We supply switchgear to rural and works distribution networks. Our customers need an outdoor three-pole disconnector with an earthing switch, bolted to the top of a line pole, so that crews can see a line is open and earth it before they work.

1. Duty: 10 kV network (highest 12 kV), 400 A, 50 Hz, switched only off load. The open gap must be visible.
2. Insulation: 75 kV impulse level, 25 mm of creepage per kV of highest voltage, posts of the 4 kN bending class.
3. Faults: 10 kA for 3 s and 25 kA peak closed; 10 kA for 1 s through the earthing switch.
4. Resistance: at most 100 micro-ohms a pole.
5. Earthing: the side that is cut off, all three phases together.
6. Drive: our existing hand drive, with two interlocked, lockable handles. Each gives a quarter turn through a vertical DN20 heavy pipe, bore 20.5 mm, cross-bolted through a 10 mm hole 11 mm from the end of the stub. At most 250 N on a 300 mm handle.
7. Pole bracket: two bolt rows 400 mm apart. From the middle phase, each row needs 11 mm holes at -427.5, 47.5 and 432.5 mm, and 14 x 30 mm slots at -115, -55, 195 and 255 mm.
8. Line: phases 400 mm apart; two-hole lugs, M12 at 44.45 mm, each pulling outward with 200 N. The earth lead has an M10 lug.
9. Size, moving parts and stubs included: 1,250 mm along the rows, 600 mm across, 450 mm high. Mass at most 45 kg, for hoisting by two people.
10. Climate: -60 to +40 °C, 10 mm of ice, 25 years, 10,000 operations.
11. Volume: 1,500 a year. A mid-priced product: cost matters, but so do years without repair.
12. Maker: a general switchgear works with machining, presses, sheet metal, welding and finishing. It buys from foundries, plastics and rubber moulders, ceramic works, spring makers and fastener stockists.

**Design reasoning**

## What the loads come to

- **Hand:** 250 N x 0.3 m = 75 N m at either stub. If one pole freezes, all of it can reach that pole.
- **Line:** 200 N at each terminal.
- **Fault:** at 25 kA peak, neighbouring poles push each other with about 2e-7 x 25,000² x 0.36 / 0.4 = 110 N. The posts' 4 kN class covers this easily.
- **Air:** 75 kV asks for about 120 mm to earth and between phases. Creepage is 25 x 12 = 300 mm.

## Opening a gap under a low ceiling

| Choice | Taken | Alternative | Why it loses |
|---|---|---|---|
| Main blade | Turns flat on one post of two | Lifts like a knife | Contacts sit 311 mm above the stub ends and the blade reaches 203 mm: 514 mm upright, against 450 |
| | | Two half blades, both posts turning | Wider gap, but six bearings and levers instead of three |
| Earthing drive | Lever, twisted link, crank | Bevel gears | Open teeth in ice, for one quarter turn |
| Post bearing | Two bronze bushes | Ball bearings | Need sealing for 25 years, and are a poor earth path for the post's base |

The posts of a pole stand 240 mm apart. Open, the blade's edge is 165 mm from the tongue, and the turning post's cap is about 152 mm from it. The usual gap for 85 kV is 140 mm; a blade 15 mm shorter, meeting a tongue 15 mm longer, would leave only 137. A still longer blade would widen the gap but reach toward the next phase, where 400 - 203 - 35 = 162 mm is left. This is the main compromise of the layout.

## Posts that turn and still stand straight

Each porcelain has three 126 mm sheds and about 311 mm of glazed creepage. At 4 kN the 45 mm core sees 55 MPa just above the lowest shed. The neck below that shed is 54 mm, because at 45 mm it would see 70 MPa. Grooves hold the cemented ends against pull; flats and ribs hold them against turning.

A turning post bolts to a 3 mm lever on a 20 mm spindle. The line's pull acts 273 mm above the spindle's 18 mm spigot: 200 x 273 / 573 = 95 MPa. Duplex stainless, with a proof stress of at least 450 MPa, leaves room for the hand's torque on top. A flange under the lever has two lugs that meet a fixed pin 90° apart. A dished plate sheds rain from the bearing.

The three levers are 130 mm long and joined by a flat bar, so the poles turn together. Slots in the bar time them. At the ends of travel the bar's lever arm is 92 mm, so a frozen outer pole loads it with 75 / 0.092 = 820 N. Pushed over 400 mm between pins, a 40 x 3 mm bar would buckle at about 1.1 kN, and a buckled bar could leave that pole closed while the earthing handle is free. The bar is therefore 4 mm thick: 1.11 x (4/3)³ = 2.6 kN.

## Gripping the tongue

Two copper leaves straddle a 4 mm tongue, each bearing on it through a round bead. One spring (2 mm stainless wire, 13 mm mean diameter, 3 coils, 6 mm compressed) gives about 142 N. Off the tongue, the leaves close 0.7 mm onto a spacer. The beads then stand about 3 mm apart and meet an edge bevelled to 1 mm. In a fault, the parallel currents pull the leaves together.

Sliding friction is at most about 2 x 150 x 0.2 x 0.193 = 11.6 N m a pole, or 35 N m for three. The rest of the 75 N m is for climbing the bevels, the bearings and ice. A sheet hood covers each contact line.

The bar is 40 x 4 mm copper: 160 mm² and 2.5 A/mm². The current path is about 360 mm long, so the metal takes some 40 of the 100 micro-ohms and leaves 60 for the joints.

Turning posts stand 14 mm higher than fixed ones, and a 2 mm stiffener lies under the blade. A saddle and 0.5 mm shims raise the tongue to match.

## Earthing from a second quarter turn

A horizontal shaft carries three pairs of steel strips. They rise 60° and straddle copper tabs under the open main blades. A 47.5 mm lever through 90° moves its pin 67 mm; a 66 mm crank through 60° moves 66 mm. The link between them is twisted a quarter turn, because their pins are not parallel, and has wide holes so that it can tilt.

The strips are 30 x 4 mm. At the spring bolt a pair keeps 2 x 21 x 4 = 168 mm², which 10 kA for 1 s heats from 40 to about 230 °C. At 3 mm thick they would pass 470 °C, against 300 °C allowed. Riveted copper contacts make the touch. A 70 mm² braid, heated to about 175 °C, carries the current past the shaft's bearings to the frame.

Pin play and shaft twist use up about 4° of the lever's turn, by estimate. An adjustable stop screw therefore takes the hand's force at the earthed end: 75 / 0.033 = 2.3 kN.

## Pieces, materials and processes at 1,500 a year

| Family | Material | Process, and what it asks |
|---|---|---|
| Rails, cross members | S235, 4 mm | Laser cut and bent; holes clear of bends |
| Brackets, shaft supports | S235 | Laser cut flat |
| Coupling links | Stainless 1.4404 | Laser cut flat |
| Post levers, stop plates, stiffeners, earthing lever | Duplex stainless 1.4462 | Laser cut flat |
| Spindles, lever pins, link pin | Duplex stainless 1.4462 | Turned |
| Bearing sleeves, stop pins | S235 | Turned |
| Saddle sleeves, spacers | Stainless 1.4404 | Turned |
| Porcelains | C120 body | Turned green, fired, ends ground to length |
| Post bases, caps (9,000 each) | Aluminium A356 | Gravity die cast; about 2 to 3° draft, tapped after |
| Blades, fixed contacts, earthing tabs | Copper ETP, tinned | Laser cut; blades and tabs bent |
| Leaves, earthing contacts | Copper ETP, tinned | Press tools |
| Pressure plates, shims | Stainless 1.4404 | Blanked in compound dies |
| Saddles, hoods | Stainless 1.4404 | Laser cut and bent |
| Turning plates, twisted link | Stainless 1.4404 | Laser cut flat, then pressed |
| Earthing shaft | S355 | Sawn from bar, tapped after welding |
| Earthing strips | S355 | Pierced, countersunk and blanked in one die |
| Contact springs | Stainless spring wire 1.4568 | Coiled with closed ends, then hardened |

Frame and earthing shaft are zinc plated, then painted except on contact and bearing faces. All other steel is bare stainless, with bolts of grade A4-80: near works zinc loses about 1 µm a year, so some 12 µm of plating would last only 12 of the 25 years. Threads and pins are greased against seizing, and so are the faces that meet aluminium.

Bought: fasteners, sintered bronze bushes, rivets, split pins, the crank's clevis pin, braid and ferrules.

## Order of assembly

1. Weld, ream, plate and paint the frame; press in the bushes.
2. Weld and finish the earthing shaft, then rivet on its contacts. Lay it in its open slots, shim it and bolt on the keepers.
3. Fit the earthing spindle, link and braid.
4. Cement the posts. Bolt three to their levers, drop the spindles into the bushes and pin them. Bolt down the other three.
5. Fit saddles, shims, tongues and hoods, then the assembled blades.
6. Pin on the coupling bar with all poles closed, and tighten its slots.
7. Fit the earthing springs, open the poles, drive the earthing blades home, and set and lock the stop screw.

## Check against the brief

| Need | Verdict |
|---|---|
| 1. 400 A, visible gap | Visible gap met: 152 mm at its narrowest, from cap to tongue, against the usual 140 mm for 85 kV; 85 kV across it and temperature rise to be tested |
| 2. Impulse 75 kV | To be tested; air to earth is 123 mm cap to base, and about 122 mm from a tab to the braid |
| 2. Creepage 300 mm | Not shown: about 311 mm nominal, but porcelain's usual tolerance of some 14 mm could leave 297. Its drawing must set 300 mm as the least, or the sheds must grow |
| 2. Posts 4 kN | To be tested; the porcelain sees 55 MPa at 4 kN |
| 3. Main path, 10 kA 3 s, 25 kA peak | To be tested; beside the 9 mm holes 124 mm² is left, heating from 75 to about 220 °C if no heat spreads, against the usual 200 °C for bare copper. How far the full 160 mm² (about 155 °C) cools it must be worked out first, or the copper widened there |
| 3. Earthing, 10 kA 1 s | To be tested; strips about 230 °C by calculation |
| 4. 100 micro-ohms | To be tested; about 40 in the bars |
| 5. Earthing the cut-off side | Met if the supply is on the fixed contacts; three blades on one shaft |
| 6. Pipes, quarter turns | Pipes met: 20 mm stubs for the 20.5 mm bore, with a 10 mm hole 11 mm from the end. Main turn met: 90° between stops. Earthing turn not met: with play it needs about 90 + 4 = 94°, so a 90° handle stops short at one end. The earthing lever must be lengthened, or the buyer asked whether the drive can turn further |
| 6. 250 N | Main contacts slide at up to about 116 N; their bevels, the bearings, ice and earthing to be tested |
| 7, 8. Bracket, phases, lugs | Met: rows and phases 400 mm apart, holes and slots as listed in the brief; lug holes are 14 mm at 45 mm, for M12 at 44.45 mm; the earth lead has an M10 bolt |
| 8. 200 N pull | To be tested where the post's bolts pull on the 3 mm lever; the spigot (95 MPa) and the upright terminal (about 80 MPa, against some 200 for half-hard copper) bear it |
| 9. Size | Met: about 1,115 x 505 x 400 mm swept, against 1,250 x 600 x 450 |
| 9. 45 kg | Met, about 39 kg estimated |
| 10. Climate and life | To be tested, also with 10 mm of ice and over 10,000 operations; plain and duplex steels and EPDM pads are the doubts at -60 °C, so their grades must be chosen by values proven at that cold. Over 25 years the pieces without paint, being stainless, have no coat to lose. On frame and earthing shaft the zinc lasts some 12 years, so the paint over it must last the other 25 - 12 = 13, also to be tested. 25 years missed on their contact and bearing faces, which have zinc but no paint: these must be greased, and greased again before the 12 years are up |
| 11. Mid price | Not costed; the stainless adds to it, so the cost must be worked out before release |

Weak spots:

- **Open gap:** the 152 mm from cap to tongue is the first insulation question to test, since the test across an open gap is harsher than the one to earth: 85 kV against 75.
- **Interlock:** only the hand drive stops earthing onto closed blades.

design.py (build123d, millimetres) builds the pieces and their assembly, and ends with product, the parts list, where each made piece names the folder of its shop programs. Its other words: bodies: what moves as one, the first standing still; joins: how the copies of a body hold; joints: a tree, each at 0 in the pose drawn; after: joints that move first; holds_by: the pair that keeps a setting, or hand, or load; stops: copies that meet at the end of a range; loops: pins that close a linkage; order: each copy with the way it comes from, and how far; show: about six seconds of the product at work; stands: false if it is held, hung or bolted down; mounted: what a wall, door or bench holds; yearly: how many are made in a year; spec: the ratings, loads, sizes and flows of such a product; harnesses: wires and cables with their ends, holds and runs, cut to length. Part 1 of 2:

FILE: design.py
"""Outdoor three-pole horizontal disconnector, 10 kV, 400 A, with one earthing switch."""

import math

from build123d import *


def sin(degrees):
    return math.sin(math.radians(degrees))


def cos(degrees):
    return math.cos(math.radians(degrees))


def tan(degrees):
    return math.tan(math.radians(degrees))


def polar(radius, degrees):
    return (radius * cos(degrees), radius * sin(degrees))


# Standard parts, by thread size
HEXAGON = {5: (8, 3.5, 4.7), 6: (10, 4, 5.2), 8: (13, 5.3, 6.8), 10: (16, 6.4, 8.4), 12: (18, 7.5, 10.8)}  # flats, head, nut
WASHER = {6: (6.4, 12, 1.6), 8: (8.4, 16, 1.6), 10: (10.5, 20, 2), 12: (13, 24, 2.5), 20: (21, 37, 3)}  # ISO 7089
LOCK_WASHER = {5: (5.1, 9.2, 1.2), 6: (6.1, 11.8, 1.6), 8: (8.1, 14.8, 2), 10: (10.2, 18.1, 2.2), 12: (12.2, 21.1, 2.5)}  # DIN 127 B
SPLIT_PIN = {12: (3.2, 2.8, 20, 3.2), 20: (5, 4.5, 32, 4)}  # ISO 1234, by the pin it secures: hole, shank, length, long leg's lead
CLEAR = {5: 5.5, 6: 6.6, 8: 9, 10: 11, 12: 14}
PITCH = {8: 1.25, 10: 1.5}
NUT_H = {d: row[2] for d, row in HEXAGON.items()}
THIN_NUT_H = 4  # ISO 4035 M8
WASHER_T = {d: row[2] for d, row in WASHER.items()}
LOCK_T = {d: row[2] for d, row in LOCK_WASHER.items()}
RIVET_D, RIVET_HOLE, RIVET_HEAD = 3, 3.2, 5.2
END_PLAY = 0.5
WELD_PLAY = 0.2
RUN_PLAY = 0.4
EDGE_BREAK, LEAD_IN = 0.5, 1  # chamfers of turned pieces
CORNER_R, ROOT_R = 1, 3  # outer and inner corners of cut blanks

# Layout
POLE_PITCH = 400
POLE_X = (-POLE_PITCH, 0, POLE_PITCH)
POST_Y = 120  # fixed posts behind the middle, turning posts in front of it
MAIN_SWING = 90
Z_RAIL = 35  # the drive stubs end this far under the rails

# Frame
FRAME_T, FRAME_BEND = 4, 4
RAIL_L, RAIL_W, RAIL_H = 900, 45, 45
MOUNT_ROWS = 400
MOUNT_HOLE, MOUNT_HOLE_X = 11, (-427.5, 47.5, 432.5)
MOUNT_SLOT, MOUNT_SLOT_X = (30, 14), (-115, -55, 195, 255)
CROSS_L, CROSS_W, CROSS_H = 340, 70, 35
Z_FRAME = Z_RAIL + RAIL_H
EARTH_BOLT_AT = (13, 20)  # on each cross member
RATING_PLATE, RATING_RIVETS, RATING_Z = (58, 28, 1), 44, 26
RATING_HOLES = [(POLE_PITCH + side * RATING_RIVETS / 2, RATING_Z) for side in (-1, 1)]

# Post bearings
SPINDLE_D = 20
SPINDLE_FIT = 0.06  # the spindles are bare stainless: no coat takes from it
SLEEVE_D, SLEEVE_H = 38, 44
SLEEVE_PILOT_D, SLEEVE_PROUD = 34, 1  # the sleeve's shoulder seats under the cross member, and is welded there
SLEEVE_PILOT_H = FRAME_T + SLEEVE_PROUD
BUSH_D, BUSH_L, BUSH_FLANGE, BUSH_FLANGE_T, BUSH_CHAMFER = 26, 15, 32, 3, 0.6  # bronze: it doesn't swell, and earths the post's base
STOP_PLATE_D, STOP_PLATE_T, STOP_LUG_W, STOP_LUG_R = 64, 6, 16, 54
STOP_PIN_D, STOP_PIN_R, STOP_PIN_H, STOP_PIN_ANGLE = 10, 50.5, 7.5, 75
STOP_HEAD_D, STOP_HEAD_H = 14, 4  # the stop pin's head seats under the cross member
STOP_PIN_L = STOP_PIN_H + FRAME_T
SPIGOT_D, SPIGOT_PROUD, BEAD_ROOM = 18, 4, 28  # the spigot is fillet welded on top of its lever, inside the turning plate's hole
WELD_SINK = 26  # before that it is welded in the stop plate's countersink, and dressed flush
ACCESS_D, ACCESS_SWING = 24, 55  # with the blades this far open, a socket reaches a turning post's bolts from below
SPINDLE_END = 15  # the outer spindles, under the rails
STUB_HOLE, STUB_HOLE_Z = 10, 11  # each stub takes a cross bolt and heavy pipe DN20 (EN 10255, 26.9 x 3.2, bore 20.5), which slides in DN25
Z_SLEEVE = Z_FRAME + SLEEVE_PROUD
Z_SLEEVE_FOOT = Z_SLEEVE - SLEEVE_H
Z_STOP_PLATE = Z_SLEEVE + BUSH_FLANGE_T
Z_SPINDLE_WASHER = Z_SLEEVE_FOOT - BUSH_FLANGE_T - END_PLAY - WASHER_T[20]
Z_SPINDLE_PIN = Z_SPINDLE_WASHER - SPLIT_PIN[20][1] / 2

# Levers and coupling bar
LEVER_R, LEVER_W, LEVER_T, LEVER_NOSE, LEVER_TAIL = 130, 30, 3, 12, 46
LEVER_HUB = 80  # carries both feet of the post against the line's pull
LEVER_ANGLE = 270 - MAIN_SWING / 2
PIN_D, PIN_SPIGOT, PIN_PROUD = 12, 10, 1
PIN_TIP = 4.5  # beyond the split pin
DISH_D, DISH_TOP_D, DISH_SLOPE, DISH_T, DISH_BEND, DISH_CUT = 122, 103, 40, 1, 3, 45
BAR_W, BAR_T, BAR_END, BAR_LAP = 40, 4, 15, 17  # this thick, it buckles at 2.6 kN; a frozen outer pole loads it with 820 N
BAR_BOLTS, BAR_SLOT, BAR_SET = 25, 20, 2  # the slots time the poles; the bolts stand BAR_SET off their middles
BAR_JOINT_X = (-304.5, 116.5)  # from the middle lever's pin
RING_D = 24
Z_LEVER = Z_STOP_PLATE + STOP_PLATE_T
Z_BAR = Z_LEVER - END_PLAY - BAR_T
LEVER_PIN_GRIP = END_PLAY + 2 * BAR_T + WASHER_T[12]
Z_TURNING = Z_LEVER + LEVER_T + DISH_T

# Spindles: length, spigot's height, cross holes (height, diameter)
Z_OUTER_SPINDLE, SPIGOT_H = Z_RAIL - SPINDLE_END, STOP_PLATE_T + LEVER_T + SPIGOT_PROUD
OUTER_SPINDLE = (Z_STOP_PLATE - Z_OUTER_SPINDLE, SPIGOT_H, [(Z_SPINDLE_PIN - Z_OUTER_SPINDLE, SPLIT_PIN[20][0])])
DRIVE_SPINDLE = (Z_STOP_PLATE, SPIGOT_H, [(Z_SPINDLE_PIN, SPLIT_PIN[20][0]), (STUB_HOLE_Z, STUB_HOLE)])

# Pins: spigot's height, cross hole under the shoulder
LEVER_PIN = (LEVER_T + PIN_PROUD, LEVER_PIN_GRIP + SPLIT_PIN[12][1] / 2)

# Post insulator; heights from its underside
POST_H = 215
BASE_D, BASE_FOOT_D, BASE_H = 95, 90, 49
BAND_D, BAND_Z, BAND_STEP = 94, 33, 0.6  # the lower edge of the band round the base's mouth
BASE_BOLTS, BASE_THREAD, BASE_DRILL = 70, 16.5, 19
POCKET_H, FOOT_ANGLE, FOOT_INSIDE = 12, 92, 24
BASE_SOCKET_D, BASE_SOCKET_H = 80, 26
CAP_D, CAP_TOP_D, CAP_H = 70, 67, 32
CAP_LUG_D, CAP_LUG_H, CAP_LUG_ANGLE, CAP_LUG_INSIDE = 55, 11, 108, 8.5
CAP_BOLTS, CAP_THREAD, CAP_DRILL = 36, 15, 17.5
CAP_SOCKET_D, CAP_SOCKET_H = 59, 22
CAST_DRAFT, CAST_R = 3, 2
KEYS, KEY_R, KEY_PROUD, KEY_SUNK = 4, 3.5, 3, 4  # ribs in each socket lock the cement against turning
BASE_GATE, CAP_GATE = (10, 6.6), (8, 5)  # the flats where the gates are sawn off
CORE_D, CORE_FOOT_D = 45, 62
FOOT_PROUD, FOOT_RISE, FOOT_R = 2, 4, 3  # the foot's shoulder over its base
NECK_D = 54  # under the lowest shed, where the post is bent hardest
SHED_D, SHED_Z, SHED_PITCH, SHEDS = 126, 70.5, 37, 3
SHED_RIM, SHED_SLOPE, SHED_ROOT = 5, 15, 7
GROOVE_FROM, GROOVE_TO, GROOVE_DEEP = 5, 14, 1.5  # in the porcelain's unglazed ends and in both sockets: the cement can't pull out
CORE_CHAMFER, PAD_T, SEAL_T = 1.5, 1, 1.5
FLATS, FLAT_DEEP, FLAT_L = 4, 3, 17  # on both ends of the porcelain: they key it to the cement against turning
BASE_PAD_D, CAP_PAD_D = CORE_FOOT_D, CORE_D  # each cushions a whole end, and keeps the cement from under its edge
BASE_FLOOR = BASE_H - BASE_SOCKET_H
CAP_Z = POST_H - CAP_LUG_H - CAP_H
CORE_Z = BASE_FLOOR + PAD_T
CORE_H = CAP_Z + CAP_SOCKET_H - PAD_T - CORE_Z  # ground to length

# Main blade; lengths from the turning post's axis
BLADE_W, BLADE_T, BLADE_BEND, BLADE_L = 40, 4, 4, 126  # the fixed contact is of the same bar: 2.5 A a mm2
UPRIGHT_H, UPRIGHT_R = 89, -1
TERMINAL_BOLTS, UPRIGHT_END, TERMINAL_END = 45, 20, 17  # both pads take a two-hole NEMA lug
STIFFENER_T, STIFFENER_TAIL = 2, 21
LEAF_T, LEAF_BEND, LEAF_ROOT, LEAF_TIP = 2, 2, 107, 203
LEAF_STEP_R, LEAF_STEP, LEAF_STEP_ANGLE = 126, 2, 30
BOSS_R, BOSS_L, BOSS_CROWN, BOSS_ROOT = 193, 16, 13, 2  # the shallow, round bead that bears on the tongue along a line
PLATE_L, PLATE_T = 54, 3
TAB_BOLT_R, LEAF_BOLT_R, LEAF_BOLTS, GUIDE_BOLT_R, SPRING_BOLT_R = 98, 115, 20, 157, 175  # the earthing jaws' lips pass between the leaf bolts and the pressure plate
TAB_R, TAB_T, TAB_BEND, TAB_FOOT, TAB_H, TAB_CORNER = 127, 3, 3, 40, 44, 3
TAB_LEAD = (6, 8)  # the corner that the earthing jaws meet first is cut parallel to their lips
BEVEL_LAND, BEVEL_ANGLE, BEVELLED = 1, 12, 25  # lead-in on the edge where the jaws meet tongue and tab
SPACER_D = 12  # on each contact spring's bolt
LEAF_NIP, STRIP_NIP = 0.7, 1.2  # a parted contact closes this much onto its spacer; a made one stands clear of it, and its spring presses
LEAF_SPACER_L = BLADE_T + 2 * LEAF_STEP - LEAF_NIP
SPRING_D, SPRING_WIRE, SPRING_COILS, SPRING_FREE, SPRING_FITTED = 15, 2, 3, 21, 15  # 142 N
Z_STIFFENER = Z_TURNING + POST_H
Z_BLADE = Z_STIFFENER + STIFFENER_T

# Fixed contact; lengths from the fixed post's axis
TONGUE_L, TERMINAL_L = 55, 115  # the tongue ends 152 from the turning post's cap: the open gap
SADDLE_L, SADDLE_T = 54, 2
SHIMS, SHIM_T, SHIM_W = 3, 0.5, 32  # none to six are laid under the fixed contact, to bring its tongue level with the blade
CONTACT_RISE = Z_BLADE - Z_FRAME - POST_H
SADDLE_H = CONTACT_RISE - SHIMS * SHIM_T
SADDLE_SLEEVE_D, SADDLE_SLEEVE_L = 14, SADDLE_H - SADDLE_T  # inside the saddle, so that each screw clamps solid metal
HOOD_W, HOOD_T, HOOD_H, HOOD_FOOT, HOOD_REACH, HOOD_ANGLE = 64, 1, 28, 30, 55, 60

# Earthing switch
SHAFT_D, SHAFT_X, SHAFT_Y, Z_SHAFT = 20, (-540, 440), -30, Z_RAIL + 74
SHAFT_L = SHAFT_X[1] - SHAFT_X[0]
EARTH_SWING, EARTH_DRIVE_SWING = 60, 90
STRIP_L, STRIP_W, STRIP_T = 210, 30, 4  # this thick, a pair keeps 168 mm2 at the spring's bolt, which 10 kA for 1 s takes from 40 to 230 C
STRIP_BOLT_R, STRIP_HOLE_R, STRIP_HOLE = 167, 35, 5
JAW_W, JAW_T, JAW_KNEE, JAW_FLARE, JAW_FLARE_ANGLE = 20, 2, 17, 6, 30
JAW_RIVETS = 14
JAW_RIVET_D, JAW_RIVET_HOLE, JAW_RIVET_HEAD = 4, 4.2, 7
JAW_RIVET_SINK, JAW_RIVET_CONE = 7.1, 90  # in the strip for the rivet's head, and in the contact for its upset tail
STRIP_GAP = TAB_T + 2 * JAW_T  # as welded, and on the tab; off it the spring bows both strips onto their spacer
STRIP_SPACER_L = STRIP_GAP - STRIP_NIP
SUPPORT_W, SUPPORT_T, SUPPORT_UP, SUPPORT_DOWN = 50, 3, 15, 51
KEEPER_T, KEEPER_UP, KEEPER_DOWN, KEEPER_BOLTS, KEEPER_BOLT_DROP = 2, 19, 26, 36, 19
COLLAR_D, COLLAR_T = 37, 3
THRUST_SHIMS, THRUST_SHIM_T = 2, 1  # none to four at each collar take up the frame's length, and centre the jaws on their tabs
THRUST_PACK = THRUST_SHIMS * THRUST_SHIM_T
CAM_D, CAM_T, CAM_TOE, CAM_OFFSET = 32, 6, 12, 6  # on the left cross member, this far left of its middle
CAM_REST_LEAN, CAM_HOME_LEAN = 30, 60  # each toe's lean from the plumb as it lands
SUPPORT_X = [x - CROSS_W / 2 - SUPPORT_T for x in POLE_X]

# Earthing linkage
CRANK_X, CRANK_R, CRANK_W, CRANK_T, CRANK_GAP = 162, 66, 30, 4, 12
CRANK_PIN = (30, 20, 4, 5.5)  # ISO 2341 B: length, head, head's height, cross hole from the end
DRIVE_X = 122
BRACKET_W, BRACKET_NOSE, BRACKET_Z = 35, 20, (Z_RAIL + 10.5, Z_RAIL + 31)
DRIVE_PROUD = 3
Z_DRIVE_PIN = BRACKET_Z[0] + FRAME_T + WASHER_T[20] + SPLIT_PIN[20][1] / 2
EARTHING_SPINDLE = (BRACKET_Z[1] + FRAME_T + DRIVE_PROUD, 0, [(Z_DRIVE_PIN, SPLIT_PIN[20][0]), (STUB_HOLE_Z, STUB_HOLE)])
ARM_R, ARM_W, ARM_T, ARM_ANGLE = 47.5, 28, 6, 52  # the earthing lever, and its heading with the blades down
ARM_HUB, ARM_LUG_W, ARM_TAIL, ARM_FINGER = 32, 20, 28, 40  # its tail meets the stop block and its finger the stop screw: these take the hand's force
OVERTRAVEL = 4  # the lever turns on this far to take up the pins' play and the shaft's twist; the stop screw sets it from -1 to 9
BLOCK_T, BLOCK_UP, BLOCK_DOWN, BLOCK_NOSE = 8, 24, 10, 10  # on edge beside the lower bracket plate; heights from the stop screw
STOP_SCREW_R, STOP_SCREW_L = 33, 25
Z_ARM = BRACKET_Z[0] - END_PLAY - WASHER_T[20]  # the earthing lever's upper face
Z_STOP_SCREW = Z_ARM - ARM_T / 2
LINK_W, LINK_T, LINK_EYE, LINK_TWIST = 26, 4, 24, 38
LINK_HOLE, LINK_PLAY = 13, 1  # the link tilts on both pins
LINK_PIN_GRIP = LINK_T + 2 * (LINK_PLAY + WASHER_T[12])
LINK_PIN = (ARM_T + PIN_PROUD, LINK_PIN_GRIP + SPLIT_PIN[12][1] / 2)
CRANK_EYE = Vector(CRANK_X, SHAFT_Y + CRANK_R * sin(EARTH_SWING / 2), Z_SHAFT - CRANK_R * cos(EARTH_SWING / 2))
ARM_EYE = Vector(DRIVE_X, -POST_Y, Z_ARM + WASHER_T[12] + LINK_PLAY + LINK_T / 2) + Vector(polar(ARM_R, ARM_ANGLE))
LINK_L = (ARM_EYE - CRANK_EYE).length

# Flexible bond
BRAID_MM2, BRAID_PLIES, BRAID_W, BRAID_L = 70, 7, 32, 135  # bare copper: 10 kA for 1 s takes it from 40 to 175 C
FERRULE_W, FERRULE_L, FERRULE_T = 34, 25, 4.6  # tube with a wall of 1, pressed flat until the braid fills 86% of it
BOND_PAD, BOND_ANGLE = (FERRULE_W, FERRULE_L, 4), 55  # the pad faces the front, this much upward
BOND_X = POLE_PITCH + EARTH_BOLT_AT[0]
BOND_THREAD, BOND_HOLE = 10, SHAFT_X[1] - BOND_X  # tapped through the shaft, this far from its end

ON_FLOOR = (Align.CENTER, Align.CENTER, Align.MIN)
HANGING = (Align.CENTER, Align.CENTER, Align.MAX)
FROM_LEFT = (Align.MIN, Align.CENTER)
FROM_FRONT = (Align.CENTER, Align.MIN)


def corners(sketch, *points):
    """The vertices of a sketch at the given points."""
    return [sketch.vertices().sort_by_distance((*point, 0))[0] for point in points]


def on_circle(sketch, diameter):
    """The corners of a sketch that lie on this circle about its origin."""
    return [v for v in sketch.vertices() if abs(math.hypot(v.X, v.Y) - diameter / 2) < 0.01 and abs(v.Y) > 1]


def bent_section(points, thickness, radius):
    """The section of a bent strip along its middle line, with this inside radius at each bend."""
    line = [Vector(point) for point in points]
    ways = [(b - a).normalized() for a, b in zip(line, line[1:])]
    mitres = [Vector(-a.Y - b.Y, a.X + b.X) * (thickness / 2 / (1 + a.dot(b))) for a, b in zip(ways[:1] + ways, ways + ways[-1:])]
    left, right = ([tuple(point + mitre * side)[:2] for point, mitre in zip(line, mitres)] for side in (1, -1))
    with BuildSketch() as section:
        Polygon(*right, *left[::-1], align=None)
        for k in range(1, len(line) - 1):
            inner, outer = (left[k], right[k]) if ways[k - 1].cross(ways[k]).Z > 0 else (right[k], left[k])
            fillet(corners(section, inner), radius)
            fillet(corners(section, outer), radius + thickness)
    return section.sketch


def ring(bore, outside, height):
    with BuildPart() as part:
        with BuildSketch():
            Circle(outside / 2)
            Circle(bore / 2, mode=Mode.SUBTRACT)
        extrude(amount=height)
    return part.part


def flat_bar(start, end, width, thickness, holes):
    """A strip along x, with holes (x, diameter) on its middle line."""
    with BuildPart() as part:
        with BuildSketch() as outline:
            with Locations((start, 0)):
                Rectangle(end - start, width, align=FROM_LEFT)
            fillet(outline.vertices(), CORNER_R)
            for x, d in holes:
                with Locations((x, 0)):
                    Circle(d / 2, mode=Mode.SUBTRACT)
        extrude(amount=thickness)
    return part.part


# Frame


def make_front_rail():
    middle = FRAME_T / 2
    section = bent_section([(-RAIL_W, middle), (-middle, middle), (-middle, RAIL_H)], FRAME_T, FRAME_BEND)
    row = (CROSS_L - MOUNT_ROWS) / 2
    with BuildPart() as rail:
        extrude(Plane.YZ * section, amount=RAIL_L / 2, both=True)
        with BuildSketch():
            with Locations([(x, row) for x in MOUNT_HOLE_X]):
                Circle(MOUNT_HOLE / 2)
            with Locations([(x, row) for x in MOUNT_SLOT_X]):
                SlotOverall(*MOUNT_SLOT)
        extrude(amount=FRAME_T, mode=Mode.SUBTRACT)
    return rail.part


def make_rear_rail():
    with BuildPart() as rail:
        mirror(make_front_rail(), about=Plane.XZ)
        with BuildSketch(Plane.XZ):
            with Locations(RATING_HOLES):
                Circle(RIVET_HOLE / 2)
        extrude(amount=-FRAME_T, mode=Mode.SUBTRACT)
    return rail.part


def make_cross_member():
    side, top = (CROSS_W - FRAME_T) / 2, -FRAME_T / 2
    section = bent_section([(-side, -CROSS_H), (-side, top), (side, top), (side, -CROSS_H)], FRAME_T, FRAME_BEND)
    with BuildPart() as member:
        extrude(Plane.XZ * section, amount=CROSS_L / 2, both=True)
        with Locations((0, POST_Y - BASE_BOLTS / 2), (0, POST_Y + BASE_BOLTS / 2), EARTH_BOLT_AT):
            Hole(CLEAR[10] / 2)
        with Locations((0, -POST_Y)):
            Hole((SLEEVE_PILOT_D + WELD_PLAY) / 2)
            with Locations(polar(STOP_PIN_R, STOP_PIN_ANGLE)):
                Hole((STOP_PIN_D + WELD_PLAY) / 2)
        with BuildSketch():
            with Locations((0, -POST_Y)):
                with PolarLocations(BASE_BOLTS / 2, 2, LEVER_ANGLE + ACCESS_SWING):
                    Circle(ACCESS_D / 2)
                with Locations(polar(BASE_BOLTS / 2, LEVER_ANGLE + ACCESS_SWING)):
                    Rectangle(ACCESS_D, ACCESS_D, align=(Align.CENTER, Align.MAX))  # the front one runs out at the end
        extrude(amount=-FRAME_T, mode=Mode.SUBTRACT)
    return member.part


def make_bearing_sleeve():
    with BuildPart() as sleeve:
        Cylinder(SLEEVE_D / 2, SLEEVE_H - SLEEVE_PILOT_H, align=ON_FLOOR)
        Cylinder(SLEEVE_PILOT_D / 2, SLEEVE_H, align=ON_FLOOR)
        Hole(BUSH_D / 2)  # H7, for the two flanged bushes; the room between them is packed with grease
        rims = sleeve.edges().filter_by(GeomType.CIRCLE).group_by(Axis.Z)
        chamfer(rims[0] + rims[-1], EDGE_BREAK)
    return sleeve.part


def make_stop_pin():
    with BuildPart() as pin:
        Cylinder(STOP_PIN_D / 2, STOP_PIN_L, align=HANGING)
        with Locations((0, 0, -STOP_PIN_L)):
            Cylinder(STOP_HEAD_D / 2, STOP_HEAD_H, align=HANGING)
        rims = pin.edges().filter_by(GeomType.CIRCLE).sort_by(Axis.Z)
        chamfer([rims[0], rims[-1]], EDGE_BREAK)
    return pin.part


def slotted_plate(up, down, thickness, mouth):
    """A plate round the earthing shaft, with a slot that opens upward (mouth 90) or downward (-90)."""
    with BuildPart() as plate:
        with BuildSketch() as outline:
            with Locations((0, -down)):
                Rectangle(SUPPORT_W, up + down, align=FROM_FRONT)
            fillet(outline.vertices(), CORNER_R)
            Circle((SHAFT_D + RUN_PLAY) / 2, mode=Mode.SUBTRACT)
            Rectangle(up + down, SHAFT_D + RUN_PLAY, rotation=mouth, align=FROM_LEFT, mode=Mode.SUBTRACT)
            with Locations((0, -KEEPER_BOLT_DROP)), GridLocations(KEEPER_BOLTS, 0, 2, 1):
                Circle(CLEAR[5] / 2, mode=Mode.SUBTRACT)
        extrude(amount=thickness)
    return plate.part


def make_shaft_support():
    return slotted_plate(SUPPORT_UP, SUPPORT_DOWN, SUPPORT_T, 90)


def make_shaft_keeper():
    return slotted_plate(KEEPER_UP, KEEPER_DOWN, KEEPER_T, -90)


def make_thrust_shim():
    return slotted_plate(SUPPORT_UP, KEEPER_DOWN, THRUST_SHIM_T, -90)


def make_bracket_plate():
    return flat_bar(POST_Y - CROSS_L / 2, BRACKET_NOSE, BRACKET_W, FRAME_T, [(0, SPINDLE_D + RUN_PLAY)])


def stop_block(hole):
    """Its origin lies on the stop screw's axis; x runs from the front rail to the end that the lever's tail meets, and y upward."""
    rail, end = STOP_SCREW_R + POST_Y - CROSS_L / 2, STOP_SCREW_R - ARM_LUG_W / 2
    deck = BRACKET_Z[0] + FRAME_T - Z_STOP_SCREW
    with BuildPart() as block:
        with BuildSketch() as outline:
            Polygon((rail, -BLOCK_DOWN), (end, -BLOCK_DOWN), (end, deck), (end - BLOCK_NOSE, deck), (0, BLOCK_UP), (rail, BLOCK_UP), align=None)
            fillet(outline.vertices(), CORNER_R)
            Circle(hole / 2, mode=Mode.SUBTRACT)
        extrude(amount=BLOCK_T)
    return block.part


def make_stop_block():
    return stop_block(8)


def make_rating_plate():
    length, width, thickness = RATING_PLATE
    return flat_bar(-length / 2, length / 2, width, thickness, [(side * RATING_RIVETS / 2, RIVET_HOLE) for side in (-1, 1)])


# Post insulator: its bolts lie on its x axis


def make_porcelain():
    core, foot, rim = CORE_D / 2, CORE_FOOT_D / 2, SHED_D / 2 - SHED_RIM
    near, far, deep = GROOVE_FROM, GROOVE_TO, GROOVE_DEEP
    shoulder = BASE_H - CORE_Z + FOOT_PROUD
    with BuildPart() as body:
        with BuildSketch(Plane.XZ) as profile:
            with BuildLine():
                root = (NECK_D / 2, shoulder + FOOT_RISE)
                Polyline((0, 0), (foot, 0), (foot, near), (foot - deep, near + deep), (foot - deep, far - deep), (foot, far), (foot, shoulder), root)
                roots = [root]
                for k in range(SHEDS):
                    z = SHED_Z - CORE_Z + k * SHED_PITCH
                    under, brow = (root[0], z - SHED_RIM), (rim + SHED_RIM * sin(SHED_SLOPE), z + SHED_RIM * cos(SHED_SLOPE))
                    Polyline(root, under, (rim, z - SHED_RIM))
                    ThreePointArc((rim, z - SHED_RIM), (SHED_D / 2, z), brow)
                    root = (core, brow[1] + (brow[0] - core) * tan(SHED_SLOPE))
                    Line(brow, root)
                    roots += [under, root]
                groove = [(core, CORE_H - far), (core - deep, CORE_H - far + deep), (core - deep, CORE_H - near - deep), (core, CORE_H - near)]
                Polyline(root, *groove, (core, CORE_H), (0, CORE_H), (0, 0))
            make_face()
            fillet(corners(profile, *roots), SHED_ROOT)
            fillet(corners(profile, (foot, shoulder)), FOOT_R)
            chamfer(corners(profile, (foot, 0), (core, CORE_H)), CORE_CHAMFER)
        revolve(axis=Axis.Z)
        for z, diameter in ((0, CORE_FOOT_D), (CORE_H - FLAT_L, CORE_D)):
            with BuildSketch(Plane.XY.offset(z)):
                with PolarLocations(diameter / 2 - FLAT_DEEP, FLATS):
                    Rectangle(2 * FLAT_DEEP, diameter, align=FROM_LEFT)
            extrude(amount=FLAT_L, mode=Mode.SUBTRACT)
    return body.part


def socket(mouth, depth):
    """The room in an end fitting, from its floor at z = 0 up to its mouth, with its groove and less its keys."""
    floor, key_h = mouth / 2 - depth * tan(CAST_DRAFT), depth - KEY_SUNK
    groove = [(0, GROOVE_FROM), (GROOVE_DEEP, GROOVE_FROM + GROOVE_DEEP), (GROOVE_DEEP, GROOVE_TO - GROOVE_DEEP), (0, GROOVE_TO)]
    wall = [(floor + z * tan(CAST_DRAFT) + out, z) for out, z in [(0, 0), *groove, (0, depth)]]
    with BuildPart() as room:
        with BuildSketch(Plane.XZ) as profile:
            Polygon((0, 0), *wall, (0, depth), align=None)
            fillet(corners(profile, wall[0]), CAST_R)
        revolve(axis=Axis.Z)
        with PolarLocations(floor + KEY_R - KEY_PROUD, KEYS, 180 / KEYS):
            Cone(KEY_R, KEY_R - key_h * tan(CAST_DRAFT), key_h, align=ON_FLOOR, mode=Mode.SUBTRACT)
    return room.part


def gap_between_lugs(inside, angle, reach):
    """Outline of the waisted gap that leaves two lugs on the x axis, each filling this angle from x = inside outward."""
    waist, mouth = inside * tan(angle / 2), polar(reach, angle / 2)
    half = [(mouth[0], -mouth[1]), (inside, -waist), (inside, waist), mouth]
    with BuildSketch() as gap:
        Polygon(*half, *[(-x, -y) for x, y in half], align=None)
        fillet(gap.vertices().sort_by_distance((0, 0, 0))[:4], 2 * CAST_R)
    return gap.sketch


def tapped_hole(d, thread, drilled):
    """The room of a blind tapped hole, from z = 0 downward."""
    core = (d - PITCH[d]) / 2
    with BuildPart() as room:
        with BuildSketch(Plane.XZ):
            Polygon((0, 0), (0, -drilled - core / tan(59)), (core, -drilled), (core, -thread), (d / 2, -thread), (d / 2, 0), align=None)
        revolve(axis=Axis.Z)
    return room.part


def gate_pad(diameter, gate):
    """A flat on a casting's side, from the parting at z = 0 upward."""
    with BuildPart() as pad:
        with BuildSketch(Plane.XZ.offset(-diameter / 2)):
            Trapezoid(*gate, 90 - CAST_DRAFT, align=FROM_FRONT)
        extrude(amount=CAST_R)
    return pad.part


def base_casting():
    with BuildPart() as base:
        with BuildSketch(Plane.XZ):
            step = [(BAND_D / 2 - BAND_STEP, BAND_Z - BAND_STEP), (BAND_D / 2, BAND_Z)]
            Polygon((0, 0), (BASE_FOOT_D / 2, 0), *step, (BASE_D / 2, BASE_H), (0, BASE_H), align=None)
        revolve(axis=Axis.Z)
        with BuildPart(mode=Mode.SUBTRACT) as pockets:
            extrude(gap_between_lugs(FOOT_INSIDE, FOOT_ANGLE, BASE_D), amount=POCKET_H, taper=CAST_DRAFT)
            fillet(pockets.edges().group_by(Axis.Z)[-1], CAST_R)
        skirt = base.faces().filter_by(GeomType.CONE).sort_by(SortBy.AREA)[-1]
        fillet([edge for edge in skirt.edges().filter_by_position(Axis.Z, 1, POCKET_H + 1) if abs(edge.center().Y) > 1], CAST_R)
        fillet(base.edges().group_by(Axis.Z)[0], CAST_R / 2)
        with Locations((0, 0, BASE_H)):
            add(gate_pad(BASE_D, BASE_GATE), rotation=(180, 0, 0))
        with Locations((0, 0, BASE_FLOOR)):
            add(socket(BASE_SOCKET_D, BASE_SOCKET_H), mode=Mode.SUBTRACT)
    return base.part


def make_post_base():
    with BuildPart() as base:
        add(base_casting())
        hole = tapped_hole(10, BASE_THREAD, BASE_DRILL)
        with GridLocations(BASE_BOLTS, 0, 2, 1):
            add(hole, rotation=(180, 0, 0), mode=Mode.SUBTRACT)
    return base.part


def cap_casting():
    with BuildPart() as cap:
        with BuildSketch(Plane.XZ) as profile:
            Polygon((0, 0), (CAP_D / 2, 0), (CAP_TOP_D / 2, CAP_H), (0, CAP_H), align=None)
            fillet(corners(profile, (CAP_D / 2, 0), (CAP_TOP_D / 2, CAP_H)), CAST_R)
        revolve(axis=Axis.Z)
        with BuildSketch(Plane.XY.offset(CAP_H)) as lugs:
            Circle(CAP_LUG_D / 2)
            add(gap_between_lugs(CAP_LUG_INSIDE, CAP_LUG_ANGLE, CAP_LUG_D), mode=Mode.SUBTRACT)
            fillet(on_circle(lugs, CAP_LUG_D), 2 * CAST_R)
        extrude(amount=CAP_LUG_H, taper=CAST_DRAFT)
        deck = cap.faces().filter_by(Plane.XY).sort_by(Axis.Z)[1]
        fillet(deck.inner_wires().edges(), CAST_R)
        fillet(cap.edges().group_by(Axis.Z)[-1], CAST_R / 2)
        with Locations((0, 0, CAST_R)):
            add(gate_pad(CAP_D, CAP_GATE))
        with Locations((0, 0, CAP_SOCKET_H)):
            add(socket(CAP_SOCKET_D, CAP_SOCKET_H), rotation=(180, 0, 0), mode=Mode.SUBTRACT)
    return cap.part


def make_post_cap():
    with BuildPart() as cap:
        add(cap_casting())
        hole = tapped_hole(8, CAP_THREAD, CAP_DRILL)
        with Locations((0, 0, CAP_H + CAP_LUG_H)), GridLocations(CAP_BOLTS, 0, 2, 1):
            add(hole, mode=Mode.SUBTRACT)
    return cap.part


def cushion(diameter):
    with BuildPart() as pad:
        Cylinder(diameter / 2, PAD_T, align=ON_FLOOR)
    return pad.part


def make_base_pad():
    return cushion(BASE_PAD_D)


def make_cap_pad():
    return cushion(CAP_PAD_D)


def joint_fill(mouth, depth, pad, porcelain_at, keep):
    """What is poured round the porcelain in a socket: cement (the bottom) or the sealant over it (the top)."""
    with BuildPart() as fill:
        add(socket(mouth, depth))
        split(bisect_by=Plane.XY.offset(depth - SEAL_T), keep=keep)
        add(porcelain_at * make_porcelain(), mode=Mode.SUBTRACT)
        Cylinder(pad / 2, PAD_T + CORE_CHAMFER, align=ON_FLOOR, mode=Mode.SUBTRACT)
    return fill.part


BASE_JOINT = (BASE_SOCKET_D, BASE_SOCKET_H, BASE_PAD_D, Pos(0, 0, PAD_T))
CAP_JOINT = (CAP_SOCKET_D, CAP_SOCKET_H, CAP_PAD_D, Pos(0, 0, PAD_T + CORE_H) * Rot(180, 0, 0))


def make_base_cement():
    return joint_fill(*BASE_JOINT, Keep.BOTTOM)


def make_base_sealant():
    return joint_fill(*BASE_JOINT, Keep.TOP)


def make_cap_cement():
    return joint_fill(*CAP_JOINT, Keep.BOTTOM)


def make_cap_sealant():
    return joint_fill(*CAP_JOINT, Keep.TOP)


# Turning gear: each lever lies along its x axis


def spindle(length, spigot, cross_holes):
    """A spindle standing on z = 0, with a spigot of this height on top and cross holes (z, diameter) along x."""
    with BuildPart() as part:
        Cylinder((SPINDLE_D - SPINDLE_FIT) / 2, length, align=ON_FLOOR)
        chamfer(part.edges().sort_by(Axis.Z)[0], LEAD_IN)
        if spigot:
            with Locations((0, 0, length)):
                Cylinder(SPIGOT_D / 2, spigot, align=ON_FLOOR)
        chamfer(part.edges().sort_by(Axis.Z)[-1], LEAD_IN)
        for z, d in cross_holes:
            with Locations((0, 0, z)):
                Cylinder(d / 2, 2 * SPINDLE_D, rotation=(0, 90, 0), mode=Mode.SUBTRACT)
    return part.part


def make_spindle():
    return spindle(*OUTER_SPINDLE)


def make_drive_spindle():
    return spindle(*DRIVE_SPINDLE)


def stop_plate_blank():
    """The spindle's flange, under the lever. It is notched for the post's bolts, and the stop pin runs between its two lugs."""
    middle = STOP_PIN_ANGLE - LEVER_ANGLE - MAIN_SWING / 2
    with BuildPart() as plate:
        with BuildSketch() as outline:
            Circle(STOP_PLATE_D / 2)
            for side in (-1, 1):
                with Locations(Rot(0, 0, middle + side * MAIN_SWING / 2) * Pos(0, side * (STOP_PIN_D + STOP_LUG_W) / 2)):
                    Rectangle(STOP_LUG_R, STOP_LUG_W, align=FROM_LEFT)
            Circle(STOP_LUG_R, mode=Mode.INTERSECT)
            fillet(on_circle(outline, STOP_PLATE_D), ROOT_R)
            with GridLocations(BASE_BOLTS, 0, 2, 1):
                Circle(ACCESS_D / 2, mode=Mode.SUBTRACT)
            Circle((SPIGOT_D + WELD_PLAY) / 2, mode=Mode.SUBTRACT)
        extrude(amount=STOP_PLATE_T)
    return plate.part


def make_stop_plate():
    with BuildPart() as plate:
        add(stop_plate_blank())
        with Locations((0, 0, STOP_PLATE_T)):
            CounterSinkHole((SPIGOT_D + WELD_PLAY) / 2, WELD_SINK / 2, counter_sink_angle=90)
    return plate.part


def make_lever():
    with BuildPart() as lever:
        with BuildSketch() as outline:
            with Locations((-LEVER_TAIL, 0)):
                Rectangle(LEVER_TAIL + LEVER_R + LEVER_NOSE, LEVER_W, align=FROM_LEFT)
            fillet(outline.vertices(), CORNER_R)
            Circle(LEVER_HUB / 2)
            fillet(on_circle(outline, LEVER_HUB), ROOT_R)
            Circle((SPIGOT_D + WELD_PLAY) / 2, mode=Mode.SUBTRACT)
            with GridLocations(BASE_BOLTS, 0, 2, 1):
                Circle(CLEAR[10] / 2, mode=Mode.SUBTRACT)
            with Locations((LEVER_R, 0)):
                Circle((PIN_SPIGOT + WELD_PLAY) / 2, mode=Mode.SUBTRACT)
        extrude(amount=LEVER_T)
    return lever.part


def shouldered_pin(spigot, drop):
    """It hangs from its shoulder at z = 0; the spigot is welded on its lever's far face."""
    with BuildPart() as pin:
        Cylinder(PIN_D / 2, drop + PIN_TIP, align=HANGING)
        Cylinder(PIN_SPIGOT / 2, spigot, align=ON_FLOOR)
        rims = pin.edges().filter_by(GeomType.CIRCLE).sort_by(Axis.Z)
        chamfer([rims[0], rims[-1]], LEAD_IN)
        with Locations((0, 0, -drop)):
            Cylinder(SPLIT_PIN[12][0] / 2, 2 * PIN_D, rotation=(0, 90, 0), mode=Mode.SUBTRACT)
    return pin.part


def make_lever_pin():
    return shouldered_pin(*LEVER_PIN)


def dish_section():
    """The turning plate's section before its rim is trimmed."""
    knee = Vector(DISH_TOP_D / 2, DISH_T / 2)
    return bent_section([(0, DISH_T / 2), knee, knee + Vector(polar(DISH_D / 3, -DISH_SLOPE))], DISH_T, DISH_BEND)


def make_turning_plate():
    """A dished disc that keeps rain off the bearing, cut back where the lever comes out."""
    with BuildPart() as plate:
        revolve(Plane.XZ * dish_section(), axis=Axis.Z)
        Cylinder(DISH_D / 2, DISH_D, mode=Mode.INTERSECT)
        split(bisect_by=Plane.YZ.offset(DISH_CUT), keep=Keep.BOTTOM)
        Hole(BEAD_ROOM / 2)
        with GridLocations(BASE_BOLTS, 0, 2, 1):
            Hole(CLEAR[10] / 2)
    return plate.part


def end_link(joint):
    """A link from an outer lever's pin, at its origin, to the bolted joint this far along it."""
    holes = [(0, PIN_D + RUN_PLAY), (joint - BAR_BOLTS / 2, CLEAR[8]), (joint + BAR_BOLTS / 2, CLEAR[8])]
    return flat_bar(-BAR_END, joint + BAR_BOLTS / 2 + BAR_END, BAR_W, BAR_T, holes)


def make_left_link():
    return end_link(POLE_PITCH + BAR_JOINT_X[0])


def make_right_link():
    return end_link(POLE_PITCH - BAR_JOINT_X[1])


def make_middle_bar():
    slots = [x + side * BAR_BOLTS / 2 - BAR_SET for x in BAR_JOINT_X for side in (-1, 1)]
    with BuildPart() as bar:
        add(flat_bar(slots[0] - BAR_LAP, slots[-1] + BAR_LAP, BAR_W, BAR_T, [(0, PIN_D + RUN_PLAY)]))
        with BuildSketch():
            with Locations([(x, 0) for x in slots]):
                SlotOverall(BAR_SLOT, CLEAR[8])
        extrude(amount=BAR_T, mode=Mode.SUBTRACT)
    return bar.part


def make_spacer_ring():
    return ring(PIN_D + RUN_PLAY, RING_D, BAR_T)


# Fixed contact: the origin lies on the fixed post's axis


def make_contact_saddle():
    side, top = (BLADE_W - SADDLE_T) / 2, SADDLE_H - SADDLE_T / 2
    section = bent_section([(-side, 0), (-side, top), (side, top), (side, 0)], SADDLE_T, SADDLE_T)
    with BuildPart() as saddle:
        extrude(Plane.XZ * section, amount=SADDLE_L / 2, both=True)
        with GridLocations(0, CAP_BOLTS, 1, 2):
            Hole(CLEAR[8] / 2)
    return saddle.part


def make_saddle_sleeve():
    return ring(CLEAR[8], SADDLE_SLEEVE_D, SADDLE_SLEEVE_L)


def make_contact_shim():
    return flat_bar(-SADDLE_L / 2, SADDLE_L / 2, SHIM_W, SHIM_T, [(side * CAP_BOLTS / 2, CLEAR[8]) for side in (-1, 1)])


def bevel_width(thickness):
    return (thickness - BEVEL_LAND) / 2 / tan(BEVEL_ANGLE)


def bevels(thickness):
    """Section of the two wedges that come off a bar's edge; the origin lies in the middle of that edge, and x points into the bar."""
    with BuildSketch() as wedges:
        Polygon((0, BEVEL_LAND / 2), (bevel_width(thickness), thickness / 2), (0, thickness / 2), align=None)
        mirror(about=Plane.XZ)
    return wedges.sketch


# Bevelled edges: x points into the bar, and z runs along the edge
TONGUE_EDGE = Plane((-BLADE_W / 2, -TONGUE_L, BLADE_T / 2), x_dir=(1, 0, 0), z_dir=(0, 1, 0))
TAB_EDGE = Plane(((TAB_LEAD[0] - BLADE_W) / 2, 0, TAB_LEAD[1] / 2 - TAB_H), x_dir=(TAB_LEAD[1], 0, TAB_LEAD[0]), z_dir=(-TAB_LEAD[0], 0, TAB_LEAD[1]))


def fixed_contact_blank():
    with BuildPart() as blank:
        with BuildSketch() as outline:
            with Locations((0, -TONGUE_L)):
                Rectangle(BLADE_W, TONGUE_L + TERMINAL_L, align=FROM_FRONT)
            fillet(outline.vertices(), CORNER_R)
            with GridLocations(0, CAP_BOLTS, 1, 2):
                Circle(CLEAR[8] / 2, mode=Mode.SUBTRACT)
            with Locations([(0, TERMINAL_L - TERMINAL_END - k * TERMINAL_BOLTS) for k in (0, 1)]):
                Circle(CLEAR[12] / 2, mode=Mode.SUBTRACT)
        extrude(amount=BLADE_T)
    return blank.part


def make_fixed_contact():
    with BuildPart() as contact:
        add(fixed_contact_blank())
        extrude(TONGUE_EDGE * bevels(BLADE_T), amount=BEVELLED, dir=TONGUE_EDGE.z_dir, mode=Mode.SUBTRACT)
    return contact.part


def make_hood():
    middle, rise = HOOD_T / 2, HOOD_H - HOOD_T
    section = bent_section([(HOOD_FOOT, middle), (0, middle), (-rise / tan(HOOD_ANGLE), middle + rise), (-HOOD_REACH, middle + rise)], HOOD_T, HOOD_T)
    with BuildPart() as hood:
        extrude(Plane.YZ * section, amount=HOOD_W / 2, both=True)
        with Locations((0, CAP_BOLTS / 2)):
            Hole(CLEAR[8] / 2)
    return hood.part


# Main blade: it lies along y, and the cap's screws lie on the lever's line


def make_main_blade():
    middle = BLADE_T / 2
    section = bent_section([(BLADE_L, middle), (UPRIGHT_R, middle), (UPRIGHT_R, UPRIGHT_H)], BLADE_T, BLADE_BEND)
    with BuildPart() as blade:
        extrude(Plane.YZ * section, amount=BLADE_W / 2, both=True)
        fillet(blade.edges().filter_by(Axis.Y).group_by(Axis.Z)[-1] + blade.edges().filter_by(Axis.Z).group_by(Axis.Y)[-1], CORNER_R)
        with Locations(polar(-CAP_BOLTS / 2, LEVER_ANGLE)):
            Hole(CLEAR[8] / 2)
        with Locations((0, TAB_BOLT_R), (-LEAF_BOLTS / 2, LEAF_BOLT_R), (LEAF_BOLTS / 2, LEAF_BOLT_R)):
            Hole(CLEAR[6] / 2)
        with BuildSketch(Plane.XZ):
            with Locations([(0, UPRIGHT_H - UPRIGHT_END - k * TERMINAL_BOLTS) for k in (0, 1)]):
                Circle(CLEAR[12] / 2)
        extrude(amount=BLADE_T, both=True, mode=Mode.SUBTRACT)
    return blade.part


def make_blade_stiffener():
    with BuildPart() as stiffener:
        with BuildSketch() as outline:
            with Locations((0, -STIFFENER_TAIL)):
                Rectangle(BLADE_W, STIFFENER_TAIL + LEAF_ROOT - END_PLAY, align=FROM_FRONT)
            fillet(outline.vertices(), CORNER_R)
            with PolarLocations(CAP_BOLTS / 2, 2, LEVER_ANGLE):
                Circle(CLEAR[8] / 2, mode=Mode.SUBTRACT)
            with Locations((0, TAB_BOLT_R)):
                Circle(CLEAR[6] / 2, mode=Mode.SUBTRACT)
        extrude(amount=STIFFENER_T)
    return stiffener.part


def formed_leaf(rim=0):
    """The joggled and beaded strip, this much larger all round than the leaf."""
    middle, step = LEAF_T / 2, LEAF_STEP_R - LEAF_ROOT
    line = [(-rim, middle), (step, middle), (step + LEAF_STEP / tan(LEAF_STEP_ANGLE), middle + LEAF_STEP), (LEAF_TIP - LEAF_ROOT + rim, middle + LEAF_STEP)]
    with BuildPart() as leaf:
        extrude(Plane.YZ * bent_section(line, LEAF_T, LEAF_BEND), amount=BLADE_W / 2 + rim, both=True)
        for inset, mode in ((0, Mode.ADD), (LEAF_T, Mode.SUBTRACT)):
            with BuildPart(mode=mode):
                with BuildSketch(Plane((0, BOSS_R - LEAF_ROOT, BOSS_CROWN))):
                    SlotCenterToCenter(BOSS_L, 2 * (BOSS_CROWN - inset))
                    split(bisect_by=Plane.XZ)
                revolve(axis=Axis((0, BOSS_R - LEAF_ROOT, BOSS_CROWN), (1, 0, 0)))
                split(bisect_by=Plane.XY.offset(LEAF_STEP + inset), keep=Keep.BOTTOM)
            face = leaf.faces().filter_by(Plane.XY).sort_by_distance((0, SPRING_BOLT_R - LEAF_ROOT, LEAF_STEP + inset))[0]
            fillet(face.inner_wires().edges(), BOSS_ROOT + inset)
    return leaf.part


def make_contact_leaf():
    """The upper leaf, from its root at the origin; the lower one is the same, turned over."""
    with BuildPart() as leaf:
        add(formed_leaf())
        with Locations((0, SPRING_BOLT_R - LEAF_ROOT)):
            Hole(CLEAR[8] / 2)
        with Locations((0, GUIDE_BOLT_R - LEAF_ROOT), *[(side * LEAF_BOLTS / 2, LEAF_BOLT_R - LEAF_ROOT) for side in (-1, 1)]):
            Hole(CLEAR[6] / 2)
    return leaf.part


def make_pressure_plate():
    tip = LEAF_TIP - SPRING_BOLT_R
    return flat_bar(tip - PLATE_L, tip, BLADE_W, PLATE_T, [(0, CLEAR[8]), (GUIDE_BOLT_R - SPRING_BOLT_R, CLEAR[6])])


def earthing_tab_blank():
    """Its foot lies under z = 0, and its leg hangs in the middle of y."""
    middle = TAB_T / 2
    section = bent_section([(middle - TAB_FOOT, -middle), (0, -middle), (0, -TAB_H)], TAB_T, TAB_BEND)
    with BuildPart() as blank:
        extrude(Plane.YZ * section, amount=BLADE_W / 2, both=True)
        chamfer(blank.edges().filter_by(Axis.Y).group_by(Axis.Z)[0].sort_by(Axis.X)[-1], TAB_CORNER)
        split(bisect_by=Plane(TAB_EDGE.origin, z_dir=TAB_EDGE.x_dir))
        fillet(blank.edges().filter_by(Axis.Z).group_by(Axis.Y)[0], CORNER_R)
        with Locations((0, TAB_BOLT_R - TAB_R)):
            Hole(CLEAR[6] / 2)
    return blank.part


def make_earthing_tab():
    with BuildPart() as tab:
        add(earthing_tab_blank())
        with Locations((0, LEAF_BOLT_R - TAB_R)), GridLocations(LEAF_BOLTS, 0, 2, 1):
            Hole(CLEAR[6] / 2)
        extrude(TAB_EDGE * bevels(TAB_T), amount=BEVELLED / 2, both=True, mode=Mode.SUBTRACT)
    return tab.part


def make_leaf_spacer():
    return ring(CLEAR[8], SPACER_D, LEAF_SPACER_L)


def make_contact_spring():
    return ring(SPRING_D - 2 * SPRING_WIRE, SPRING_D, SPRING_FITTED)


# Earthing switch: what sits on the shaft has the shaft's axis as its z


def make_earthing_shaft():
    with BuildPart() as shaft:
        Cylinder(SHAFT_D / 2, SHAFT_L, align=ON_FLOOR)
        chamfer(shaft.edges().filter_by(GeomType.CIRCLE), LEAD_IN)
        with Locations((0, 0, BOND_HOLE)):
            Cylinder(BOND_THREAD / 2, 2 * SHAFT_D, rotation=(0, 90, 0), mode=Mode.SUBTRACT)
    return shaft.part


def make_bond_pad():
    length, width, thickness = BOND_PAD
    return flat_bar(-length / 2, length / 2, width, thickness, [(0, CLEAR[BOND_THREAD])])

def earthing_strip_blank():
    return flat_bar(0, STRIP_L, STRIP_W, STRIP_T, [(0, SHAFT_D), (STRIP_HOLE_R, STRIP_HOLE), (STRIP_BOLT_R, CLEAR[8])])


def make_earthing_strip():
    """The contact lies under z = 0, and the rivets' heads are sunk in the outer face."""
    with BuildPart() as strip:
        add(earthing_strip_blank())
        with Locations((STRIP_L - JAW_W / 2, 0, STRIP_T)), GridLocations(0, JAW_RIVETS, 1, 2):
            CounterSinkHole(JAW_RIVET_HOLE / 2, JAW_RIVET_SINK / 2, counter_sink_angle=JAW_RIVET_CONE)
    return strip.part


def make_earthing_contact():
    """Its contact face lies on z = 0, and its flare leads the tab in."""
    knee = Vector(JAW_KNEE, JAW_T / 2)
    section = bent_section([(-STRIP_W / 2, knee.Y), knee, knee + Vector(polar(JAW_FLARE, JAW_FLARE_ANGLE))], JAW_T, JAW_T)
    with BuildPart() as contact:
        extrude(Plane.YZ * section, amount=JAW_W / 2, both=True)
        with Locations(Rot(180, 0, 0)), GridLocations(0, JAW_RIVETS, 1, 2):
            CounterSinkHole(JAW_RIVET_HOLE / 2, JAW_RIVET_SINK / 2, counter_sink_angle=JAW_RIVET_CONE)
    return contact.part


def make_strip_spacer():
    return ring(CLEAR[8], SPACER_D, STRIP_SPACER_L)


def make_shaft_collar():
    return ring(SHAFT_D + WELD_PLAY, COLLAR_D, COLLAR_T)


def make_stop_cam():
    """One toe stands on the cross member at each end of the earthing blades' swing."""
    with BuildPart() as cam:
        with BuildSketch():
            Circle(CAM_D / 2)
            for side, lean in ((1, CAM_REST_LEAN), (-1, CAM_HOME_LEAN)):
                reach = (Z_SHAFT - Z_FRAME - CAM_TOE / 2) / cos(lean)
                flank = math.degrees(math.acos((CAM_D - CAM_TOE) / 2 / reach))
                (x0, y0), (x1, y1) = polar(CAM_D / 2, flank), polar(CAM_TOE / 2, flank)
                with Locations(Rot(0, 0, side * (EARTH_SWING / 2 + lean))):
                    Polygon((x0, -y0), (reach + x1, -y1), (reach + x1, y1), (x0, y0), align=None)
                    with Locations((reach, 0)):
                        Circle(CAM_TOE / 2)
            Circle((SHAFT_D + WELD_PLAY) / 2, mode=Mode.SUBTRACT)
        extrude(amount=CAM_T)
    return cam.part


def make_crank_plate():
    with BuildPart() as crank:
        with BuildSketch():
            Rectangle(CRANK_R, CRANK_W, align=FROM_LEFT)
            Circle(SHAFT_D / 2, mode=Mode.SUBTRACT)
            with Locations((CRANK_R, 0)):
                Circle(CRANK_W / 2)
                Circle((PIN_D + RUN_PLAY) / 2, mode=Mode.SUBTRACT)
        extrude(amount=CRANK_T)
    return crank.part


def make_twisted_link():
    """A strip along z with a quarter twist: the crank's end and the lever's end each lie 45 degrees off the YZ plane."""
    with BuildSketch(Plane.XY.offset(LINK_EYE)) as section:
        Rectangle(LINK_T, LINK_W, rotation=-45)
    with BuildPart() as link:
        add(Solid.extrude_linear_with_rotation(section.sketch.face(), (0, 0, LINK_EYE), (0, 0, LINK_TWIST), 90))
        for turn, eye, start, end in ((-45, 0, 0, LINK_EYE), (45, LINK_L, LINK_EYE + LINK_TWIST, LINK_L)):
            with BuildSketch(Plane.YZ.rotated((0, 0, turn))):
                with Locations((0, start)):
                    Rectangle(LINK_W, end - start, align=FROM_FRONT)
                with Locations((0, eye)):
                    Circle(LINK_W / 2)
                    Circle(LINK_HOLE / 2, mode=Mode.SUBTRACT)
            extrude(amount=LINK_T / 2, both=True)
    return link.part


def make_earthing_lever():
    """Its arm lies along x. The tail points left when the blades are down, and the finger to the front when they are home."""
    with BuildPart() as lever:
        with BuildSketch() as outline:
            for length, heading in ((ARM_TAIL, 180), (ARM_FINGER, 270 + EARTH_DRIVE_SWING + OVERTRAVEL)):
                Rectangle(length, ARM_LUG_W, rotation=heading - ARM_ANGLE, align=FROM_LEFT)
            Circle(ARM_HUB / 2)
            fillet(outline.vertices().sort_by_distance((0, 0, 0))[-4:], CORNER_R)
            SlotCenterPoint((ARM_R / 2, 0), (ARM_R, 0), ARM_W)
            crotch = outline.vertices().sort_by_distance((ARM_R / 2, -ARM_W / 2, 0))[0]
            fillet([crotch, *on_circle(outline, ARM_HUB)], ROOT_R)
            Circle((SPINDLE_D + WELD_PLAY) / 2, mode=Mode.SUBTRACT)
            with Locations((ARM_R, 0)):
                Circle((PIN_SPIGOT + WELD_PLAY) / 2, mode=Mode.SUBTRACT)
        extrude(amount=ARM_T)
    return lever.part


def make_link_pin():
    return shouldered_pin(*LINK_PIN)


def make_earthing_spindle():
    return spindle(*EARTHING_SPINDLE)


# Bought parts


def hexagon(flats, height):
    corner = flats / 2 / cos(30)
    edge = (corner - flats / 2) * 0.8
    with BuildPart() as part:
        with BuildSketch():
            RegularPolygon(corner, 6)
        extrude(amount=height)
        with BuildSketch(Plane.YZ):
            Polygon((0, 0), (flats / 2 - 0.05, 0), (corner + 0.05, edge), (corner + 0.05, height - edge), (flats / 2 - 0.05, height), (0, height), align=None)
        revolve(axis=Axis.Z, mode=Mode.INTERSECT)
    return part.part


def make_bolt(d, length):
    with BuildPart() as bolt:
        Cylinder(d / 2, length, align=HANGING)
        chamfer(bolt.edges().sort_by(Axis.Z)[0], 0.6)
        add(hexagon(*HEXAGON[d][:2]))
    return bolt.part


def make_nut(d, height):
    with BuildPart() as nut:
        add(hexagon(HEXAGON[d][0], height))
        Hole(d / 2)
    return nut.part


def make_washer(d):
    return ring(*WASHER[d])


def make_lock_washer(d):
    bore, outside, thickness = LOCK_WASHER[d]
    with BuildPart() as washer:
        add(ring(bore, outside, thickness))
        with Locations(Location((outside / 2, 0, thickness / 2), (30, 0, 0))):
            Box(outside * 0.6, 0.5, 4 * thickness, mode=Mode.SUBTRACT)
    return washer.part
